Several data-centre customers want to feed two 400G ports from one 800G port with a single passive cable: a single-mode breakout, one MPO plug on the trunk, then a split, then two legs with an MPO plug each. Plan on 50,000 a year, and I'd like one to leave the factory, tested, for $30 or less.

They need at least 2.5 m end to end, with at least 350 mm of that as free legs that people can tell apart. The trunk lies in combs with 3.5 mm slots. The split has to fit a 10 mm duct slot and stay under 60 mm long. From port face to rack door there's 110 mm, and the cable turns down inside that. Air there reaches 55 °C, and jackets must be low-smoke and halogen-free. Cables get snagged, so a plugged-in end must take a 50 N pull, and 20 N up or down anywhere on its rigid part, without loading the glass. Swaps are by hand, no tools, rack running, neighbours undisturbed. Loss 0.5 dB a plug at most, reflections 55 dB down, faces arriving clean. Staff go by colour: yellow for single-mode, green for slanted contacts.

The ports are standard (IEC 61754-7), with two pins and 8° faces. The nose is 9.54 x 4.94 mm, with a key on top 2.5 wide and 0.65 high. Two hooks in the port catch it 8 mm behind its tip, where it's 8.44 wide. The glass must end up 8.3 mm ahead of that catch, pressed with 7.8 to 11.8 N. Nothing around the latch may exceed 12.4 x 7.7 mm, and whatever you pull to unlock it must push back with 2.9 to 6.9 N when level with the catch. Trunk positions 1, 2, 11, 12 go to 12, 11, 2, 1 on the first leg; 3, 4, 9, 10 go to those same four on the second.

---

The port fixes the front of each plug, so my freedom lies behind the nose, in the lock and in the split. Three things set the design: pressing the glass with the right force, keeping a 50 N snag off it, and parting eight fibres without a sharp bend.

**One plug, three times**

All three ends meet the same kind of port, so I draw one plug and use it three times. That makes 150,000 plugs a year from one set of moulds, which the $30 aim asks for. The jackets are 3.0 mm across, yellow, low-smoke and halogen-free, and go into the 3.5 mm combs. I cut the trunk to about 2.6 m and leave 0.40 m of each leg free.

The ferrule is bought: a low-loss 12-fibre MT with an 8° face and guide holes for the port's pins. Free, its fibres end 8.94 mm before the catch. The port pushes them back to 8.3, so the ferrule gives 0.64 mm against a spring. Its shoulder then leaves a tapered step in the housing and floats, so the pins alone align it.

Positions 1 and 12 are both used, so the fibre row is 12 × 0.25 = 3.0 mm wide and has to pass through that spring. A round coil with a 3.8 mm bore in 0.55 mm wire is 4.9 mm high. In a housing body 5.6 mm high that leaves walls of 0.35 mm. An oval coil, 4.9 × 3.2 mm, leaves proper walls, and it is sold for these ferrules, so I buy it. At 2.3 N/mm, 12.8 mm free and 9.2 mm fitted, it gives 3.6 × 2.3 = 8.3 N at rest and 9.7 N mated. A small spacer carries its force to the ferrule and meets a stop after 1.2 mm, at 11.0 N.

**Locking under a sleeve**

The port's hooks climb a ridge 0.55 mm high on each side of the nose and drop into the neck behind it. A square back on the ridge would hold better, but then nothing would push the hooks out on unplugging. I slope it at 45° and slide a sleeve over the hooks so that they cannot spread. Pulled back 2.8 mm, the sleeve's front stands at 10.2 mm, clear of the hook pocket, which ends at 10.0. A step in its bore then meets the housing, and the same pull draws the plug out. The fingers touch nothing but the sleeve.

One round coil about the housing would have to clear a 9.54 × 5.6 mm body, 10.7 mm across its rounded corners, and only 7.7 mm of height is allowed. So two 1.2 mm springs lie in the sides, half in the housing and half in the sleeve. Springs of 1.4 mm in 0.23 mm wire would thin the walls beside them to 0.38 mm and stop only 0.7 mm short of solid. With 0.20 mm wire and 22 coils each has 70,000 × 0.20⁴ / (8 × 1.00³ × 22) = 0.64 N/mm. The pair gives 2.5 N at rest, 3.3 N level with the catch and 6.1 N at full stroke, where the springs are still 1.6 mm short of solid. The wire then sees 8 × 3.05 × 1.00 / (π × 0.20³) = 970 MPa, under half of what it breaks at.

The housing is moulded in PBT with 30% glass, for stiffness in warm air. The sleeve is green acetal, which slides well and gives enough to snap on. Two cores form each bore, which widens 0.5° a side from where they meet.

**Keeping a snag off the glass**

A pull runs from the aramid yarn through a crimp ring to a post on the rear body, then through two snap arms into the housing. Gluing the rear body in would need a cure beside loose fibres; the arms just click. Each hook laps the housing by 0.44 mm over 3.0 mm of height. With 50 N of pull and 10 N of ferrule spring the bearing pressure is 60 / (2 × 3.0 × 0.44) = 23 MPa. Bending an arm 0.44 mm at 6.9 mm from its root strains it by at most 1.5 × 0.95 × 0.44 / 6.9² = 1.3%. The hook faces are raked 10°, so a pull draws them deeper in.

Such arms are poor at side loads. A spigot with 0.03 mm of play a side therefore sits 4.6 mm deep in the housing and takes them. The rigid part ends with the crimp ring, 14.2 mm behind the housing: 20 N × 14.2 mm over a section modulus of 10.4 mm³ is about 27 MPa. The housing's neck, 30 mm from the load, sees about 21 MPa.

The ring is cold-formed aluminium, soft enough to close into a waist on the post. A slotted TPE boot 33.5 mm long stretches over it and guides the cable into its bend. It ends 60.8 mm behind the nose tip. With a 30 mm bend and half the cable that makes 92 mm, even before I subtract what goes into the port.

**Parting the fibres**

Splicing a trunk to two legs means eight joints, each adding loss and labour. Instead every fibre runs unbroken from trunk ferrule to leg ferrule, and only the jackets change. A moulded two-part box would fit the duct slot, but its two halves need tooling at only 50,000 a year. A sawn piece of stock 9/32 inch stainless tube needs only a small mould for the guide inside it, and the price aim decides for it.

The legs lie side by side, 6.0 mm wide in a bore of 6.64. A TPE guide in the middle of the tube stops all three jackets. Its duct is 17 mm long. A fibre held straight at both ends and moved 1.5 mm sideways bends tightest at the ends, at 17² / (6 × 1.5) = 32 mm; I allow no less than 30. The guide also dams the epoxy, which ties yarn and jackets to the tube over 8 mm at each end: on a single jacket, 50 N over π × 3.0 × 8 = 75 mm² is about 0.7 MPa. An adhesive-lined shrink sleeve covers the tube. It shrinks no smaller than 4 mm, so a liner first builds the trunk up to 4.0.

White markers, which can take a printed number, tell the legs apart by place: one is centred 7 mm behind its boot and the other 22 mm. They are low-smoke, halogen-free polyolefin, because PVC would put halogen back on the jackets. A polypropylene cap covers each face without touching it.

**Order of assembly**

The split comes first: liner, tube and guide, then potting one end at a time with that end up, then the shrink sleeve. Markers, boots, rings and rear bodies wait on the jackets, and springs and spacers on the fibres, because none of them passes over a finished ferrule. The ferrules are bonded, polished and inspected. Each housing gets its two small springs and its sleeve, then takes the ferrule and snaps onto the rear body. Crimp, boot, loss test, a last inspection of the faces and cap follow.

**Check against the brief**

- Length: met, about 3.1 m for at least 2.5, with 0.40 m of free leg for at least 0.35.
- Combs, duct slot and door: met, with 3.0 mm of trunk in 3.5, a split 7.7 mm across in 10 and 50 mm long under 60, and 92 mm of depth in 110. A marker that stays straight behind a leg's boot makes that 105.
- Port: met, with a nose of 9.54 × 4.94 mm, a key of 2.5 × 0.65, a neck 8.44 wide, the catch at 8.0, 8° faces and holes for the two pins.
- Latch envelope: met at rest, at 12.3 × 7.6 mm, with only 0.05 mm a side to spare, which is all that moulding may stray; missed in a snag, where the sleeve's bulge, given below, makes it 12.3 + 2 × 0.15 = 12.6 mm wide. Before release the sleeve must be made stiff enough to stay within 12.4 mm under a 50 N pull, yet still give enough to snap on.
- Contact force: met, 9.7 N within 7.8 to 11.8. Sleeve force level with the catch: met, 3.3 N within 2.9 to 6.9, as long as tolerances take off no more than a tenth.
- Fibre order, colours and telling the legs apart: met. Trunk 1, 2, 11, 12 run to 12, 11, 2, 1 on the first leg, and 3, 4, 9, 10 to the same on the second; jackets are yellow, sleeves green, and the markers sit 15 mm apart.
- Jackets: met, and the markers on them are halogen-free too. The acetal sleeve is not flame-retardant, though; a rule that covers small parts would change it, so the buyer has to say whether one applies.
- 50 N pull: low average stresses, but to be tested, also for load on the glass. I estimate about 100 MPa in the corner of the snap hook at 60 N. That is about what this PBT bears at 55 °C, so the corner, which is drawn sharp, must get a radius before release. The sloped ridges also push the sleeve's sides out, by an estimated 0.15 mm of the 0.55 mm overlap at 60 N.
- 20 N up or down: strong enough by the sums above, at 27 MPa against those 100; that it leaves the glass unloaded is to be tested. The rear body rocks about 0.8° before the spigot bears, and that play has to be held in moulding.
- Swap by hand: met in layout, with a 2.8 mm pull and no tool, and a passive cable needs nothing switched off. Whether fingers fit between neighbours isn't shown; I need the port spacing from the buyer.
- Loss, reflections and service at 55 °C: to be tested.
- Clean faces: capped after inspection. A new cap may need about 20 N to pull off, which is stiff; its ribs must bite less than the drawn 0.07 mm, and the pull is then to be tested.
- $30: not costed; parts, labour and testing must be priced before moulds are ordered. The shared plug, the stock tube and the stock spring serve it.

One more weak spot is mine. The walls beside the return springs are down to 0.48 mm, which is still thin to fill, and only a moulding trial can show that they do. The model still has this weak spot, and it still has the sharp hook corner, the cap ribs that bite 0.07 mm and the sleeve that bulges past 12.4 mm in a snag.

design.py (build123d, millimetres) builds the pieces and their assembly, and ends with product, the parts list, where each made piece names the folder of its shop programs. Its other words: bodies: what moves as one, the first standing still; joins: how the copies of a body hold; joints: a tree, each at 0 in the pose drawn; flexible: thin and springy; stops: copies that meet at the end of a range; springs: their two ends; cables: drawn only; order: each copy with the way it comes from, and how far; show: about six seconds of the product at work; set: formed after fitting; yearly: how many are made in a year; spec: the ratings, loads, sizes and flows of such a product; tools: tool points with their payload.

FILE: design.py
"""MPO single-mode breakout cable: one trunk plug, a split, and two legs with a plug each."""
from functools import cache
from itertools import pairwise
from math import cos, pi, radians, sqrt, tan

from build123d import *

# All pieces of a plug share one frame: x runs rearward from the housing's tip, and the key is up.
CABLE_D = 3.0
FIBRE_D, FIBRE_PITCH = 0.125, 0.2  # the glass and its spacing in the jackets; its 0.25 coating is left off
DRAFT, PLAY, SLIDE_PLAY, CORNER = 0.5, 0.2, 0.3, 0.3
CUT = Mode.SUBTRACT

# Ferrule and its boot, bought: MT, IEC 61754-5, female, angled, with bores true to 0.001
FERRULE_X, FERRULE_L, FERRULE_W, FERRULE_H = -1.0, 8.0, 6.4, 2.5
SHOULDER_L, SHOULDER_W, SHOULDER_H = 2.0, 7.0, 3.0
GUIDE_D, GUIDE_PITCH, BORES, BORE_PITCH, BORE_L = 0.7, 4.6, 12, 0.25, 1.4
FACE_ANGLE, FACE_FLAT = 8, 0.8
RIBBON_W, RIBBON_H, WELL_X, WELL_L = 3.0, 0.4, 1.4, 2.4  # fibre slot and epoxy window
DAM_W, DAM_H, DAM_L, DAM_BITE = 3.4, 1.6, 4.0, 0.05  # ferrule boot
FERRULE_END = FERRULE_X + FERRULE_L
STEP_X = FERRULE_END - SHOULDER_L
DAM_END = STEP_X + DAM_L
FIBRE_X = FERRULE_X + (FERRULE_H / 2 - FACE_FLAT) * tan(radians(FACE_ANGLE))

# Housing: MPO plug, IEC 61754-7
NOSE_W, NOSE_H, NECK_W, CATCH_X, MATED_REACH = 9.54, 4.94, 8.44, 8.0, 8.3
CHANNEL_H, RIDGE_X, RIDGE_RAMP = 3.0, 5.0, 1.2
KEY_W, KEY_H, KEY_X, KEY_END = 2.5, 0.65, 0.4, 7.0
BODY_X, BODY_RAMP, BLOCK_X = 10.0, 1.2, 19.4
BLOCK_W, BODY_H, FLANGE_X, HOUSING_L = 10.5, 5.6, 22.8, 23.8
BORE_X, BORE_W, BORE_H, BORE_R = 5.6, 7.2, 3.3, 0.1

# Sleeve and its two springs, which give over 3 N with its face at the catch (IEC 61754-7: 2.9 to 6.9 N)
SLEEVE_X, SLEEVE_L, SLEEVE_W, SLEEVE_H, CROWN = 7.4, 12.5, 12.3, 7.6, 0.35
BAND_L, PANEL_L, PANEL_DEPTH = 3.6, 7.5, 0.1
FLUTES, FLUTE_PITCH, FLUTE_R, FLUTE_DEPTH = 3, 2.5, 4.0, 0.1
HOLE_X, HOLE_Z, HOLE_D = 9.4, -0.6, 0.9
STROKE, HOOK_ROOM, MOUTH_L, LEAD_ANGLE = 2.8, 10.9, 0.5, 30
LUG_X, LUG_Y, LUG_H = 10.5, 4.65, 1.2
BARB_Y, BARB_W, BARB_L, BARB_H, BARB_FLAT = 2.0, 1.1, 2.4, 0.4, 0.5
RETURN_Y, RETURN_D, RETURN_WIRE, RETURN_COILS, RETURN_FREE = 4.85, 1.2, 0.2, 22, 11.4
SLEEVE_END = SLEEVE_X + SLEEVE_L
RETURN_L = SLEEVE_END - LUG_X

SPACER_END, SPACER_H, WINDOW_H, PILOT_L, PILOT_PLAY = 10.0, 3.0, 1.0, 1.0, 0.1
SPACER_W = 6.2  # the ferrule boot centres it, and its sides leave 0.5 in the housing for the gate's vestige
SEAT_X, FLOAT, SPIGOT_PLAY, SPIGOT_GAP = 19.2, 1.2, 0.06, 2.4
MAIN_W, MAIN_H, MAIN_WIRE, MAIN_FREE, MAIN_RATE = 4.9, 3.2, 0.55, 12.8, 2.3
ARM_T, ARM_H, SCOOP_ANGLE = 0.95, 3.0, 4
LATCH_X, LATCH_H, LATCH_RAKE = 12.3, 0.5, 10
HEAD_W, HEAD_H, HEAD_END, HEAD_D, HEAD_CONE, SEAM_W = 10.0, 7.2, 27.3, 8.0, 2.2, 0.15
ARM_X, ARM_IN, HEAD_X = SPACER_END + FLOAT, BORE_W / 2 - ARM_T, HOUSING_L + SEAM_W
MAIN_L, COIL_W, COIL_H = SEAT_X - SPACER_END, MAIN_W - 2 * MAIN_WIRE, MAIN_H - 2 * MAIN_WIRE
MATED = CATCH_X - FIBRE_X - MATED_REACH

# Crimp post, whose collar stops the ring, and the ring, with outlines as (x, diameter)
POST_D, POST_END, POST_BORE, WAIST_D, COLLAR_X = 5.1, 33.0, 3.2, 4.8, 28.2
RING_X, RING_STEP, RING_END, RING_D, JACKET_GRIP = 28.8, 34.5, 38.0, 6.3, 2.8
RING_OPEN = (5.4, 3.3)  # its bores before crimping, which pass post with yarn and jacket
POST = [(RING_X, POST_D), (29.6, POST_D), (29.9, WAIST_D), (31.5, WAIST_D), (31.8, POST_D), (POST_END, POST_D)]
RING_BORE = [*POST, (RING_STEP, JACKET_GRIP), (RING_END, JACKET_GRIP)]

# Boot: outline as (length from its mouth, diameter), and seven pairs of slots as (width, web between them)
BOOT_L, SLOT_END, SLOT_PITCH = 33.5, 2.6, 2.9
BOOT_OUTLINE = [(0, 7.4), (13, 6.8), (19.5, 6.0), (25.5, 4.6), (29, 4.1), (BOOT_L, 4.0)]
SLOTS = [(1.1, 1.9), (1.1, 1.9), (1.1, 2.1), (1.1, 2.2), (1.1, 2.4), (0.7, 2.8), (0.7, 4.8)]
BOOT_BITE, LIP_D, TAIL_BORE = 0.3, 5.3, 3.1
BOOT_END = HEAD_END + BOOT_L

# Dust cap
CAP_MOUTH, CAP_L, CAP_W, CAP_H = 7.3, 14.0, 13.2, 8.4
TIP_L, TIP_W, TIP_H = 3.7, 4.6, 2.6
RIB_X, RIB_L, RIB_W, RIB_H = 1.6, 1.5, 9.0, 0.7
GRIP_Y, GRIP_D, GRIP_L, GRIP_RAMP, GRIP_BITE = 2.5, 0.8, 6.0, 1.5, 0.07
ROOM_H, ROOM_L, CAP_WALL = 3.9, 2.5, 1.7

# Split and markers
SPLIT_L, TUBE_L, TAPER_L = 50.0, 36.0, 2.6
SPLIT_D, TRUNK_NECK, LEG_NECK, LINER_D = 7.7, (5.2, 5.2), (6.8, 4.6), 4.0
TUBE_D, TUBE_WALL, LEG_PITCH = 7.14, 0.25, CABLE_D  # 9/32 inch tube
DUCT_L, SOCKET_L, DUCT_D, DUCT_H = 17.0, 1.5, 1.6, 1.9  # fibre guide
LAND_L, LAND_BITE, GUIDE_WAIST = 2.5, 0.1, 6.0
TUBE_BORE, GUIDE_END = TUBE_D - 2 * TUBE_WALL, DUCT_L / 2 + SOCKET_L
MARKER_D, MARKER_L, MARKER_BORE = 3.8, 11.0, 2.8  # the bore is tight on the jacket
FIBRE_MAP = [(1, 1, 12), (2, 1, 11), (11, 1, 2), (12, 1, 1),
             (3, 2, 12), (4, 2, 11), (9, 2, 2), (10, 2, 1)]  # Type B: trunk bore, leg, leg bore

AXIS_Z, LOW, HIGH, COIL_STEP = CAP_H / 2, CABLE_D / 2, 4.6, 45
PLUGS = [Location((113, -129.5, AXIS_Z), (0, 0, 180)), Location((-115.5, -139.5, AXIS_Z)), Location((-115.5, -126, AXIS_Z))]
BOOT_ROLLS = [0, 53, -37]
MARKER_AT = [7.0, 22.0]  # along each leg from its boot
SPLIT = Location((2.5, 118, SPLIT_D / 2))
TAILS = [[(15, -125, LOW, -7), (-30, -117.5, LOW, -15)], [(10, -128, HIGH, 15)], [(-20, -124.5, HIGH, 3), (25, -118.5, HIGH, 14)]]  # x, y, z, heading
COILS = [  # radius and height at each step round the coil, from the front: the trunk clockwise, the legs against it
    [(119.5, LOW), (119, LOW), (122, LOW), (125, LOW), (122.5, LOW), (118.5, LOW), (118, LOW), (118, LOW),
     (116, LOW), (115.5, LOW), (115, HIGH), (111, HIGH), (113.5, HIGH), (115, LOW), (114.5, LOW), (114, LOW),
     (112.5, LOW), (112, LOW), (113.5, LOW), (113, LOW), (112, LOW), (111.5, LOW), (111, LOW), (111, HIGH),
     (113.5, HIGH), (117.5, HIGH), (119.5, HIGH)],
    [(121, HIGH), (118.5, HIGH), (121, HIGH)],
    [(117.5, HIGH), (115.5, HIGH), (117.5, HIGH)]]


def across(x):
    return Plane.YZ.offset(x)


def rect(w, h, r=0):
    with BuildSketch() as section:
        RectangleRounded(w, h, r) if r else Rectangle(w, h)
    return section.face()


def disc(d, y=0):
    with BuildSketch() as section, Locations((y, 0)):
        Circle(d / 2)
    return section.face()


def oval(w, h):
    with BuildSketch() as section:
        SlotOverall(w, h)
    return section.face()


def legs():
    """Both jackets side by side, with folded yarn between them."""
    with BuildSketch() as section:
        Rectangle(LEG_PITCH, DUCT_H)
        with GridLocations(LEG_PITCH, 0, 2, 1):
            Circle(CABLE_D / 2)
    return section.face()


def barrel(w, h):
    """A section with flat top and bottom and crowned sides."""
    corner = w / 2 - CROWN * (h / SLEEVE_H) ** 2
    with BuildSketch() as section:
        with BuildLine():
            sides = [ThreePointArc((s * corner, -h / 2), (s * w / 2, 0), (s * corner, h / 2)) for s in (1, -1)]
            for end in (0, 1):
                Line(sides[0] @ end, sides[1] @ end)
        make_face()
        fillet(section.vertices(), CORNER)
    return section.face()


def run(section, x0, x1, mode=Mode.ADD, draft=0):
    """Extrudes a section from x0 to x1 in the open part; with draft it widens on its way."""
    extrude(across(x0) * section, abs(x1 - x0), dir=(x1 - x0, 0, 0), taper=-draft, mode=mode)


def turned(outline):
    """A round solid from (x, diameter) points."""
    with BuildPart() as solid:
        with BuildSketch():
            Polygon((outline[0][0], 0), *[(x, d / 2) for x, d in outline], (outline[-1][0], 0), align=None)
        revolve(axis=Axis.X)
    return solid.part


def tube(outer, inner, length):
    with BuildPart() as piece:
        with BuildSketch():
            Circle(outer / 2)
            Circle(inner / 2, mode=CUT)
        extrude(amount=length)
    return piece.part


def epoxy_room():
    with BuildPart() as room:
        run(rect(RIBBON_W, RIBBON_H), FERRULE_X + BORE_L, STEP_X)
        with BuildSketch(), Locations((WELL_X + WELL_L / 2, 0)):
            Rectangle(WELL_L, RIBBON_W)
        extrude(amount=FERRULE_H / 2)
    return room.part


def make_ferrule():
    slant = FERRULE_H - FACE_FLAT
    with BuildPart() as ferrule:
        run(rect(FERRULE_W, FERRULE_H), FERRULE_X, STEP_X)
        run(rect(SHOULDER_W, SHOULDER_H), STEP_X, FERRULE_END)
        with BuildSketch(Plane.XZ), Locations((FERRULE_X, -FERRULE_H / 2)):  # angled face
            Polygon((0, 0), (slant * tan(radians(FACE_ANGLE)), 0), (0, slant), align=None)
        extrude(amount=FERRULE_W, both=True, mode=CUT)
        with BuildSketch(across(FERRULE_X)):
            with GridLocations(GUIDE_PITCH, 0, 2, 1):
                Circle(GUIDE_D / 2)
            with GridLocations(BORE_PITCH, 0, BORES, 1):
                Circle(FIBRE_D / 2)
        extrude(amount=FERRULE_L, mode=CUT)
        add(epoxy_room(), mode=CUT)
        run(rect(DAM_W, DAM_H), STEP_X, FERRULE_END, CUT)
    return ferrule.part


def make_ferrule_epoxy():
    with BuildPart() as epoxy:
        add(epoxy_room())
        with BuildSketch(across(FERRULE_X)), GridLocations(BORE_PITCH, 0, BORES, 1):
            Circle(FIBRE_D / 2)
        extrude(amount=FERRULE_L, mode=CUT)
    return epoxy.part


def make_ferrule_boot():
    with BuildPart() as dam:
        run(rect(DAM_W + DAM_BITE, DAM_H + DAM_BITE), STEP_X, DAM_END)
        run(rect(RIBBON_W, RIBBON_H), STEP_X, DAM_END, CUT)
    return dam.part


def make_spacer():
    """The pin keeper of a female plug: it has no pins, straddles the ferrule boot, and seats the spring all round on a pilot."""
    with BuildPart() as spacer:
        run(rect(SPACER_W, SPACER_H, CORNER), FERRULE_END, SPACER_END)
        run(oval(COIL_W - PILOT_PLAY, COIL_H - PILOT_PLAY), SPACER_END, SPACER_END + PILOT_L)
        run(rect(DAM_W + PLAY, SPACER_H), FERRULE_END, DAM_END + PLAY, CUT)
        run(rect(COIL_W, WINDOW_H), DAM_END, SPACER_END + PILOT_L, CUT)
    return spacer.part


def make_main_spring():
    """Oval, so that it clears the row of fibres; its ends are closed and ground."""
    with BuildPart() as spring:
        with BuildSketch():
            SlotOverall(MAIN_W, MAIN_H, rotation=90)
            SlotOverall(COIL_W, COIL_H, rotation=90, mode=CUT)
        extrude(amount=MAIN_L)
    return spring.part


def make_sleeve_spring():
    return tube(RETURN_D, RETURN_D - 2 * RETURN_WIRE, RETURN_L)


def spigot(x):
    """The rear body's section at x: a close fit in the housing's drafted bore."""
    grown = 2 * (x - BORE_X) * tan(radians(DRAFT)) - SPIGOT_PLAY
    return rect(BORE_W + grown, BORE_H + grown, CORNER)


def housing_bore():
    """Ferrule window, a step whose tapered walls centre the ferrule and let it float when mated, and the rear body's socket."""
    room = rect(BORE_W, BORE_H, BORE_R)
    with BuildPart() as bore:
        run(rect(FERRULE_W + SLIDE_PLAY, FERRULE_H + SLIDE_PLAY, BORE_R), STEP_X, 0, draft=DRAFT)
        loft([across(STEP_X) * rect(SHOULDER_W + PLAY / 2, SHOULDER_H + PLAY / 2, BORE_R), across(BORE_X) * room])
        run(room, BORE_X, HOUSING_L, draft=DRAFT)
        run(spigot(HOUSING_L), HOUSING_L - CORNER, HOUSING_L, draft=LEAD_ANGLE)
    return bore.part


def on_latch(y):
    """A point on the raked face where hook and window meet: a pull draws the hook deeper in."""
    return LATCH_X + (y - BORE_W / 2) * tan(radians(LATCH_RAKE)), y


def make_housing():
    rise, nose, body = (NOSE_W - NECK_W) / 2, rect(NOSE_W, NOSE_H, CORNER + PLAY), rect(NOSE_W, BODY_H, CORNER + PLAY)
    with BuildPart() as housing:
        run(nose, 0, BODY_X - BODY_RAMP)
        chamfer(housing.faces().sort_by(Axis.X)[0].edges(), CORNER)
        loft([across(BODY_X - BODY_RAMP) * nose, across(BODY_X) * body])  # ramp that lifts the sleeve's barbs
        run(body, BODY_X, BLOCK_X)
        run(barrel(BLOCK_W, BODY_H), BLOCK_X, FLANGE_X)
        run(barrel(HEAD_W, HEAD_H), FLANGE_X, HOUSING_L)
        with BuildSketch(Plane.XZ), Locations((0, NOSE_H / 2)):  # key
            Polygon((KEY_X, 0), (KEY_END, 0), (KEY_END, KEY_H), (KEY_X + 2 * KEY_H, KEY_H), align=None)
        extrude(amount=KEY_W / 2, both=True)
        with BuildSketch(), Locations((0, NECK_W / 2)):  # channels for the receptacle's hooks, parted by the catch ridge
            Polygon((0, 0), (RIDGE_X, 0), (RIDGE_X + RIDGE_RAMP, rise), (0, rise), align=None)
            Polygon((CATCH_X - rise, rise), (CATCH_X, 0), (BODY_X, 0), (BODY_X, rise), align=None)
        channel = extrude(amount=CHANNEL_H / 2, both=True, mode=CUT)
        mirror(channel, Plane.XZ, mode=CUT)
        add(housing_bore(), mode=CUT)
        with BuildSketch(across(BODY_X)):  # open grooves, as far as the sleeve covers; its springs lie here at free length
            with GridLocations(2 * RETURN_Y, 0, 2, 1):
                SlotOverall(LUG_H + 2 * PLAY, RETURN_D + PLAY / 2, rotation=90)
            with GridLocations(2 * RETURN_Y + RETURN_D, 0, 2, 1):
                Rectangle(RETURN_D, LUG_H + 2 * PLAY)
        extrude(amount=SLEEVE_END - BODY_X, mode=CUT)
        with BuildSketch():  # windows for the snap arms
            Polygon((ARM_X - PLAY, ARM_IN), on_latch(ARM_IN), on_latch(BLOCK_W / 2), (ARM_X - PLAY, BLOCK_W / 2), align=None)
            mirror(about=Plane.XZ)
        extrude(amount=BORE_H / 2, both=True, mode=CUT)
        with BuildSketch(across(LUG_X)), GridLocations(2 * BARB_Y, BODY_H, 2, 2):  # grooves for the sleeve's barbs
            Rectangle(BARB_W + 2 * PLAY, 2 * BARB_H)
        extrude(amount=BARB_L + STROKE + PLAY, mode=CUT)
    return housing.part


def sleeve_bore():
    """It widens both ways from the spring seats: forward for the receptacle's hooks, rearward for the housing's block."""
    with BuildPart() as bore:
        for end in (SLEEVE_X, SLEEVE_END):
            run(rect(NOSE_W + PLAY, BODY_H + PLAY, CORNER + PLAY), LUG_X, end, draft=DRAFT)
        for start, draft in ((BODY_X, DRAFT), (SLEEVE_X + MOUTH_L, LEAD_ANGLE)):  # the mouth is chamfered, to ride over the hooks
            run(rect(HOOK_ROOM, CHANNEL_H + PLAY, CORNER), start, SLEEVE_X, draft=draft)
        run(barrel(BLOCK_W + PLAY, BODY_H + PLAY), BLOCK_X - STROKE, SLEEVE_END, draft=DRAFT)
        for side in (1, -1):
            run(disc(RETURN_D + PLAY / 2, side * RETURN_Y), LUG_X, SLEEVE_END, draft=DRAFT)
    return bore.part


def make_sleeve():
    """Pushed on from the front, it covers its springs before it squeezes them, and snaps over the ridges and the land."""
    middle, crown_r = SLEEVE_X + BAND_L + PANEL_L / 2, SLEEVE_H ** 2 / (8 * CROWN) + CROWN / 2
    with BuildPart() as sleeve:
        run(barrel(SLEEVE_W, SLEEVE_H), SLEEVE_X, SLEEVE_END)
        with Locations((middle, 0, SLEEVE_H / 2), (middle, 0, -SLEEVE_H / 2)):  # sunk panels
            Box(PANEL_L, SLEEVE_W, 2 * PANEL_DEPTH, mode=CUT)
        with Locations((middle, 0, 0)), GridLocations(FLUTE_PITCH, 2 * crown_r - SLEEVE_W, FLUTES, 2):  # grip flutes that follow the crown
            Torus(crown_r + FLUTE_R - FLUTE_DEPTH, FLUTE_R, rotation=(0, 90, 0), mode=CUT)
        with BuildSketch(Plane.XZ), Locations((HOLE_X, HOLE_Z)):
            Circle(HOLE_D / 2)
        extrude(amount=SLEEVE_W, both=True, mode=CUT)
        add(sleeve_bore(), mode=CUT)
        with BuildSketch(across(BODY_X)), GridLocations(2 * RETURN_Y, 0, 2, 1):  # lugs that widen the springs' seats
            Rectangle(2 * (RETURN_Y - LUG_Y), LUG_H)
        extrude(amount=LUG_X - BODY_X)
        with BuildSketch(Plane.XZ.offset(BARB_Y), Plane.XZ.offset(-BARB_Y)), Locations((LUG_X, (BODY_H + PLAY) / 2)):  # barbs
            Polygon((0, PLAY), (0, -BARB_H), (BARB_FLAT, -BARB_H), (BARB_L, PLAY), align=None)
        barbs = extrude(amount=BARB_W / 2, both=True)
        mirror(barbs, Plane.XY)
    return sleeve.part


def rear_bore():
    """It passes the jacket, funnels out to the coil's inner width, and scoops the arms so that they bend clear of the spring."""
    with BuildPart() as bore:
        run(oval(MAIN_W + PLAY, MAIN_H + PLAY), SEAT_X, ARM_X, draft=SCOOP_ANGLE)
        loft([across(SEAT_X) * oval(COIL_W, POST_BORE + PLAY / 2), across(HEAD_X) * disc(POST_BORE)])
        run(disc(POST_BORE), HEAD_X, POST_END, draft=DRAFT)
    return bore.part


def make_rear_body():
    outer, collar = BORE_W / 2, ring_outside(POST_D)
    with BuildPart() as body:
        run(barrel(HEAD_W, HEAD_H), HEAD_X, HEAD_END)
        with BuildSketch(), Locations((HEAD_END, HEAD_D / 2)):  # the head narrows in a cone toward the boot
            Polygon((0, 0), (0, HEAD_CONE), (-HEAD_CONE, HEAD_CONE), align=None)
        revolve(axis=Axis.X, mode=CUT)
        run(spigot(SEAT_X), SEAT_X, HEAD_X, draft=DRAFT)  # its two cheeks take side loads and seat the spring
        run(rect(SPIGOT_GAP, BODY_H), SEAT_X, HEAD_X, CUT)
        with BuildSketch():  # snap arms, whose tips stop the spacer
            Polygon((ARM_X, ARM_IN), (SEAT_X - 2 * CORNER, ARM_IN), (SEAT_X, ARM_IN - CORNER), (SEAT_X, outer), on_latch(outer),
                    on_latch(outer + LATCH_H), (LATCH_X - PLAY / 2, outer + LATCH_H), (ARM_X, outer - PLAY / 2), align=None)
            mirror(about=Plane.XZ)
        extrude(amount=ARM_H / 2, both=True)
        add(turned([(HEAD_END, POST_D), (COLLAR_X, POST_D), (COLLAR_X, collar), (RING_X, collar), *POST]))  # crimp post
        add(rear_bore(), mode=CUT)
    return body.part


def ring_outside(bore):
    """The ring's outside where it has that bore: its section keeps one area."""
    return sqrt(RING_D ** 2 - RING_OPEN[0] ** 2 + bore ** 2)


def make_crimp_ring(bore=RING_BORE):
    """A stepped tube, crimped over the yarn into the post's waist and down on the jacket."""
    with BuildPart() as ring:
        add(turned([(x, ring_outside(d)) for x, d in bore]))
        add(turned(bore), mode=CUT)
    return ring.part


def boot_bore():
    """A lip that drops in before the post's collar, a tight seat on the ring's two diameters, then a taper to the jacket."""
    large, small = ring_outside(POST_D) - BOOT_BITE, ring_outside(JACKET_GRIP) - BOOT_BITE
    return turned([(HEAD_END, large), (HEAD_END + CORNER, LIP_D), (COLLAR_X - PLAY, LIP_D), (COLLAR_X, large), (POST_END, large),
                   (RING_STEP, small), (RING_END, small), (RING_END + 0.5, CABLE_D + 0.5), (BOOT_END, TAIL_BORE)])

def make_boot():
    outline = [Vector(HEAD_END + x, d / 2) for x, d in BOOT_OUTLINE]
    with BuildPart() as boot:
        with BuildSketch():
            with BuildLine():
                Spline(outline[1:], tangents=[outline[1] - outline[0], outline[-1] - outline[-2]], tangent_scalars=(1, 1))
                Polyline(outline[1], outline[0], (HEAD_END, 0), (BOOT_END, 0), outline[-1])
            make_face()
        revolve(axis=Axis.X)
        add(boot_bore(), mode=CUT)
        for n, (width, web) in enumerate(SLOTS):  # each pair a quarter turn from the last
            with BuildSketch(Plane.XY if n % 2 else Plane.XZ), Locations((BOOT_END - SLOT_END - n * SLOT_PITCH, 0)):
                with GridLocations(0, web + RING_D, 1, 2):
                    SlotOverall(RING_D, width, rotation=90)
            extrude(amount=RING_D, both=True, mode=CUT)
    return boot.part


def cap_bore():
    """A socket with a keyway, ledges that meet the housing's tip, and clear room round the ferrule's face."""
    with BuildPart() as bore:
        for x, w, h in [(CAP_MOUTH - CAP_L + CAP_WALL, TIP_W, TIP_H - 1), (-ROOM_L, NOSE_W - PLAY, ROOM_H - PLAY), (0, NOSE_W, ROOM_H)]:
            with BuildSketch(across(x)):
                RectangleRounded(w, h, CORNER + PLAY)
        loft(ruled=True)
        run(rect(NOSE_W + SLIDE_PLAY, NOSE_H + SLIDE_PLAY, CORNER + PLAY), 0, CAP_MOUTH, draft=DRAFT)
        run(Pos(0, NOSE_H / 2) * rect(KEY_W + 2 * SLIDE_PLAY, 2 * (KEY_H + SLIDE_PLAY), PLAY), 0, CAP_MOUTH, draft=DRAFT)
    return bore.part


def make_cap():
    tip, grip_z = CAP_MOUTH - CAP_L, (NOSE_H + GRIP_D) / 2 - GRIP_BITE
    grip = turned([(0, GRIP_D), (GRIP_L - GRIP_RAMP, GRIP_D), (GRIP_L, PLAY)])
    with BuildPart() as cap:
        loft([across(tip) * barrel(TIP_W, TIP_H), across(tip + TIP_L) * barrel(CAP_W, CAP_H)], ruled=True)
        run(barrel(CAP_W, CAP_H), tip + TIP_L, CAP_MOUTH)
        with Locations((RIB_X, 0, CAP_H / 2)):  # cross rib on the key's side
            Box(RIB_L, RIB_W, 2 * RIB_H)
        add(cap_bore(), mode=CUT)
        with GridLocations(0, 2 * GRIP_Y, 1, 2), Locations((0, 0, grip_z), (0, 0, -grip_z)):  # ramped ribs that grip the nose
            add(grip)
    return cap.part


def make_marker():
    return tube(MARKER_D, MARKER_BORE, MARKER_L)


def make_split_tube():
    return tube(TUBE_D, TUBE_BORE, TUBE_L)


def make_liner():
    return tube(LINER_D, CABLE_D, (SPLIT_L - TUBE_L) / 2)


def guide_bore():
    """A socket for the trunk, a duct in which the fibres part at a radius over 30, and a socket for the legs."""
    with BuildPart() as bore:
        run(disc(CABLE_D), -GUIDE_END, -DUCT_L / 2)
        loft([across(-DUCT_L / 2) * disc(DUCT_D), across(DUCT_L / 2) * oval(LEG_PITCH + DUCT_H, DUCT_H)])
        run(legs(), DUCT_L / 2, GUIDE_END)
    return bore.part


def make_fibre_guide():
    """It stops and centres the three jackets, and its two lands dam the potting off the fibres."""
    land = TUBE_BORE + LAND_BITE
    half = [(GUIDE_END - LAND_L - SOCKET_L, GUIDE_WAIST), (GUIDE_END - LAND_L, land), (GUIDE_END - CORNER, land), (GUIDE_END, land - PLAY)]
    with BuildPart() as guide:
        add(turned([(-x, d) for x, d in half[::-1]] + half))
        add(guide_bore(), mode=CUT)
    return guide.part


def make_trunk_epoxy():
    """Potting that ties the trunk's folded-back yarn to one end of the tube."""
    return tube(TUBE_BORE, CABLE_D, TUBE_L / 2 - GUIDE_END)


def make_leg_epoxy():
    with BuildPart() as epoxy:
        run(disc(TUBE_BORE), GUIDE_END, TUBE_L / 2)
        run(legs(), GUIDE_END, TUBE_L / 2, CUT)
    return epoxy.part


def make_shrink_sleeve():
    """As shrunk: it necks down smoothly from the tube to a round neck on the trunk and an oval one on the legs."""
    end = TUBE_L / 2
    with BuildPart() as sleeve:
        run(disc(SPLIT_D), -end, end)
        for way, neck in ((-1, TRUNK_NECK), (1, LEG_NECK)):
            for t in (0, 0.2, 0.4, 0.6, 0.8, 1):
                with BuildSketch(across(way * (end + t * TAPER_L))) as section:
                    Ellipse(*[(d + (SPLIT_D - d) * (1 + cos(pi * t)) / 2) / 2 for d in neck])
            loft()
            run(section.sketch_local.face(), way * (end + TAPER_L), way * SPLIT_L / 2)
        run(disc(TUBE_D), -end, end, CUT)
        run(disc(LINER_D), -SPLIT_L / 2, -end, CUT)
        run(oval(LEG_PITCH + CABLE_D, CABLE_D), end, SPLIT_L / 2, CUT)
    return sleeve.part


def at(place, x, y=0):
    return (place * Pos(x, y)).position


def rearward(plug):
    return plug.x_axis.direction


@cache
def lay(n):
    """The line of a cable (0 is the trunk, 1 and 2 the legs) from its crimp post round the coil into the split."""
    way, plug = -1 if n else 1, PLUGS[n]
    marks = [(at(plug, x), rearward(plug)) for x in (POST_END, BOOT_END)]
    marks += [(Vector(point), rearward(plug).rotate(Axis.Z, heading)) for *point, heading in TAILS[n]]
    marks += [[v.rotate(Axis.Z, -way * k * COIL_STEP) for v in (Vector(0, -r, z), Vector(-way, 0, 0))] for k, (r, z) in enumerate(COILS[n], 1)]
    marks += [(at(SPLIT, -way * x, [0, 1, -1][n] * LEG_PITCH / 2), Vector(way, 0, 0)) for x in (SPLIT_L / 2, DUCT_L / 2)]
    with BuildLine() as line:
        for (p, u), (q, v) in pairwise(marks):
            reach = (q - p).length / 3 / cos(radians(u.get_angle(v) / 4)) ** 2
            Bezier(p, p + u * reach, q - v * reach, q)
    return Wire(line.edges())


@cache
def jacket(n):
    line = lay(n)
    count = round(line.length / 20)
    return [["frame", line @ (k / count), line % (k / count)] for k in range(count + 1)]


def fibre(k, trunk_bore, leg, leg_bore):
    """Fibre k, unbroken from the trunk ferrule's face to a leg ferrule's face."""
    def half(n, bore):
        y, lift = ((BORES + 1) / 2 - bore) * BORE_PITCH, (0, 0, (k - (len(FIBRE_MAP) - 1) / 2) * FIBRE_PITCH)
        ribbon = [[f"ferrule {n + 1}", at(PLUGS[n], x, y), rearward(PLUGS[n])] for x in (FIBRE_X, DAM_END)]
        return ribbon + [[body, point + lift, heading] for body, point, heading in jacket(n)]
    return half(0, trunk_bore) + [[body, point, -heading] for body, point, heading in half(leg, leg_bore)[::-1]]


if __name__ == "__main__":
    housing, sleeve, rear_body, ferrule, boot, cap = make_housing(), make_sleeve(), make_rear_body(), make_ferrule(), make_boot(), make_cap()
    dam, epoxy, spacer, ring, marker = make_ferrule_boot(), make_ferrule_epoxy(), make_spacer(), make_crimp_ring(), make_marker()
    main_spring, sleeve_spring = make_main_spring(), make_sleeve_spring()
    lying = (0, 90, 0)
    marker_places = [lay(n).location_at((BOOT_END - POST_END + s - MARKER_L / 2) / lay(n).length) for n, s in enumerate(MARKER_AT, 1)]
    assembly = Compound(children=[
        *[plug * housing for plug in PLUGS],  # Housing
        *[plug * sleeve for plug in PLUGS],  # Sleeve
        *[plug * Location((LUG_X, y, 0), lying) * sleeve_spring for plug in PLUGS for y in (RETURN_Y, -RETURN_Y)],  # Sleeve spring
        *[plug * ferrule for plug in PLUGS],  # Ferrule
        *[plug * dam for plug in PLUGS],  # Ferrule boot
        *[plug * epoxy for plug in PLUGS],  # Ferrule epoxy
        *[plug * spacer for plug in PLUGS],  # Spacer
        *[plug * Location((SPACER_END, 0, 0), lying) * main_spring for plug in PLUGS],  # Main spring
        *[plug * rear_body for plug in PLUGS],  # Rear body
        *[plug * ring for plug in PLUGS],  # Crimp ring
        *[plug * Rot(roll, 0, 0) * boot for plug, roll in zip(PLUGS, BOOT_ROLLS)],  # Boot
        *[plug * cap for plug in PLUGS],  # Dust cap
        *[place * marker for place in marker_places],  # Marker
        SPLIT * Location((-TUBE_L / 2, 0, 0), lying) * make_split_tube(),  # Split tube-1
        SPLIT * Location((-TUBE_L / 2, 0, 0), lying) * make_trunk_epoxy(),  # Trunk epoxy-1
        SPLIT * make_fibre_guide(),  # Fibre guide-1
        SPLIT * make_leg_epoxy(),  # Leg epoxy-1
        SPLIT * Location((-SPLIT_L / 2, 0, 0), lying) * make_liner(),  # Trunk liner-1
        SPLIT * make_shrink_sleeve(),  # Shrink sleeve-1
    ])

bodies, joints, stops, springs = {"frame": []}, [], [], []
joins = [[copy, "Split tube-1", "glue"] for copy in ("Trunk epoxy-1", "Leg epoxy-1", "Shrink sleeve-1")] + [["Trunk liner-1", "Shrink sleeve-1", "glue"]]
joins += [["Fibre guide-1", "Split tube-1", "press"]]
# Markers, boots, rings and rear bodies wait on the jackets, springs and spacers on the fibres, while the ferrules are bonded and polished
order = [{"put": ["Trunk liner-1"], "in_place": "shrunk"}, {"put": ["Split tube-1"], "from": [1, 0, 0], "travel": 40},
         {"put": ["Fibre guide-1"], "from": [1, 0, 0], "travel": 30},
         *[{"put": [copy], "in_place": "poured"} for copy in ("Trunk epoxy-1", "Leg epoxy-1")],  # each with its end of the tube up
         {"put": ["Shrink sleeve-1"], "in_place": "shrunk"},
         {"put": ["Marker-1", "Marker-2"], "from": [-1, 0, 0], "travel": 20}]
for n, plug in enumerate(PLUGS, 1):
    back, left = rearward(plug), plug.y_axis.direction
    returns = [f"Sleeve spring-{2 * n - 1}", f"Sleeve spring-{2 * n}"]
    bodies |= {f"sleeve {n}": [f"Sleeve-{n}"], f"cap {n}": [f"Dust cap-{n}"],
               f"ferrule {n}": [f"{piece}-{n}" for piece in ("Ferrule", "Ferrule boot", "Ferrule epoxy", "Spacer")]}
    joins += [[f"{a}-{n}", f"{b}-{n}", how] for a, b, how in [
        ("Rear body", "Housing", "snap"), ("Crimp ring", "Rear body", "crimp"), ("Ferrule epoxy", "Ferrule", "glue"),
        ("Sleeve", "Housing", "snap"),  # snapped on once, it then slides in its grooves
        ("Boot", "Crimp ring", "press"),  # stretched over the ring, with a lip before it
        ("Ferrule boot", "Ferrule", "press")]]
    slide = {"type": "slide", "on": "frame", "at": plug.position}
    joints += [{"name": f"uncap {n}", **slide, "moves": f"cap {n}", "axis": -back, "range": [0, CAP_L], "loose": True,
                "holds_by": [f"Dust cap-{n}", f"Housing-{n}"]},
               {"name": f"release {n}", **slide, "moves": f"sleeve {n}", "axis": back, "range": [0, STROKE]},
               {"name": f"float {n}", **slide, "moves": f"ferrule {n}", "axis": back, "range": [0, FLOAT]}]
    stops += [{"joint": f"{joint} {n}", "at": end, "between": [f"{a}-{n}", f"{b}-{n}"]} for joint, end, a, b in [
        ("release", 0, "Sleeve", "Housing"), ("release", STROKE, "Sleeve", "Housing"),
        ("float", 0, "Ferrule", "Housing"), ("float", FLOAT, "Spacer", "Rear body")]]
    springs += [{"copy": f"Main spring-{n}", "from": ["frame", at(plug, SEAT_X)], "to": [f"ferrule {n}", at(plug, SPACER_END)]}]
    springs += [{"copy": copy, "from": ["frame", at(plug, SLEEVE_END, y)], "to": [f"sleeve {n}", at(plug, LUG_X, y)]}
                for copy, y in zip(returns, (RETURN_Y, -RETURN_Y))]
    order += [
        {"group": f"terminated ferrule {n}", "steps": [
            {"put": [f"Ferrule-{n}"]}, {"put": [f"Ferrule boot-{n}"], "from": back, "travel": 5},
            {"put": [f"Ferrule epoxy-{n}"], "in_place": "poured"}, {"put": [f"Spacer-{n}"], "from": back, "travel": 5}]},
        {"group": f"sleeved housing {n}", "steps": [
            {"put": [f"Housing-{n}"]}, {"put": returns[:1], "from": left, "travel": 4}, {"put": returns[1:], "from": -left, "travel": 4},
            {"put": [f"Sleeve-{n}"], "from": -back, "travel": 22}]},
        {"group": f"plug {n}", "steps": [
            {"put": [f"Rear body-{n}"]},
            *[{"put": [copy], "from": -back, "travel": 26} for copy in (f"Main spring-{n}", f"@terminated ferrule {n}", f"@sleeved housing {n}")],
            *[{"put": [copy], "from": back, "travel": 14} for copy in (f"Crimp ring-{n}", f"Boot-{n}")],
            {"put": [f"Dust cap-{n}"], "from": -back, "travel": 12}]},
        {"put": [f"@plug {n}"], "from": [0, 0, 1], "travel": 20}]

BLACK, AMBER = "#38383a plastic", "#9a5a20 plastic"
product = {
    "name": "MPO single-mode breakout cable",
    "yearly": 50000,
    "pieces": {
        "Housing": {"folder": "housing", "material": "PBT-GF30", "finish": BLACK},
        "Sleeve": {"folder": "sleeve", "material": "acetal (POM)", "finish": "#6fe673 plastic"},
        "Sleeve spring": {"folder": "sleeve_spring", "material": "stainless spring steel 301", "finish": "stainless steel"},
        "Ferrule": {"bought": "MT ferrule, 12 fibres, single-mode low-loss, IEC 61754-5", "material": "PPS-GF40", "finish": "#30302c plastic", "grams": 0.18},
        "Ferrule boot": {"bought": "MT ferrule boot, 12 fibres", "material": "rubber", "finish": "black rubber", "grams": 0.02},
        "Ferrule epoxy": {"bought": "heat-cured optical epoxy", "material": "epoxy resin", "finish": AMBER, "grams": 0.02},
        "Spacer": {"folder": "spacer", "material": "PBT-GF30", "finish": BLACK},
        "Main spring": {"bought": f"oval MPO ferrule spring, 12 fibres, IEC 61754-7, wire {MAIN_WIRE}, free length {MAIN_FREE}, {MAIN_RATE} N/mm",
                        "material": "stainless spring steel 301", "finish": "stainless steel", "grams": 0.2},  # a stock part, sold like the ferrule
        "Rear body": {"folder": "rear_body", "material": "PBT-GF30", "finish": BLACK},
        "Crimp ring": {"folder": "crimp_ring", "material": "aluminium 3003-H14", "finish": "aluminium", "set": True},
        "Boot": {"folder": "boot", "material": "TPE", "finish": "#303032 plastic"},
        "Dust cap": {"folder": "dust_cap", "material": "PP", "finish": BLACK},
        "Marker": {"folder": "marker", "material": "LSZH polyolefin", "finish": "#f4f2e6 plastic"},
        "Split tube": {"folder": "split_tube", "material": "stainless steel 304", "finish": "stainless steel"},
        "Fibre guide": {"folder": "fibre_guide", "material": "TPE", "finish": "#303032 plastic"},
        "Trunk epoxy": {"bought": "two-part potting epoxy", "material": "epoxy resin", "finish": AMBER, "grams": 0.25},
        "Leg epoxy": {"bought": "two-part potting epoxy for two legs", "material": "epoxy resin", "finish": AMBER, "grams": 0.18},
        "Trunk liner": {"bought": "heat-shrink tube 4.8/2.4", "material": "polyolefin", "finish": "#3a2c2c plastic", "grams": 0.05, "flexible": True},
        "Shrink sleeve": {"bought": "thin adhesive-lined heat-shrink tube 8/4", "material": "polyolefin", "finish": "#262626 plastic", "grams": 0.4, "flexible": True},
    },
    "bodies": bodies, "joins": joins, "joints": joints, "stops": stops, "springs": springs, "order": order,
    "cables": [{"d": CABLE_D, "finish": "#ecd040 plastic", "through": jacket(n)} for n in range(len(PLUGS))]  # LSZH jackets; their yarn, crimps and potting are drawn as plain ends
    + [{"d": FIBRE_D, "finish": "clear", "through": fibre(k, *ends)} for k, ends in enumerate(FIBRE_MAP)],  # OS2 fibres
    "show": [{"move": {f"{joint} {n}": to for n in (1, 2, 3)}, "seconds": 1}
             for joint, to in [("uncap", CAP_L), ("float", MATED), ("release", STROKE), ("float", 0), ("release", 0), ("uncap", 0)]],
    "spec": {"mates": [["Sleeve-1", "MPO plug"], ["Ferrule-1", "MT ferrule"]],
             "swap": {"pull": rearward(PLUGS[0]), "grip": "Sleeve-1", "release": "release 1", "tools": False},
             "loads": [{"on": "Crimp ring-1", "newtons": 50, "way": rearward(PLUGS[0])}, {"on": "Crimp ring-1", "newtons": 20, "way": [0, 0, 1]},
                       {"joint": "release 1", "newtons": 40}],
             "size": [242, 268, 9], "grams": 39},  # 25 g of it is cable
}
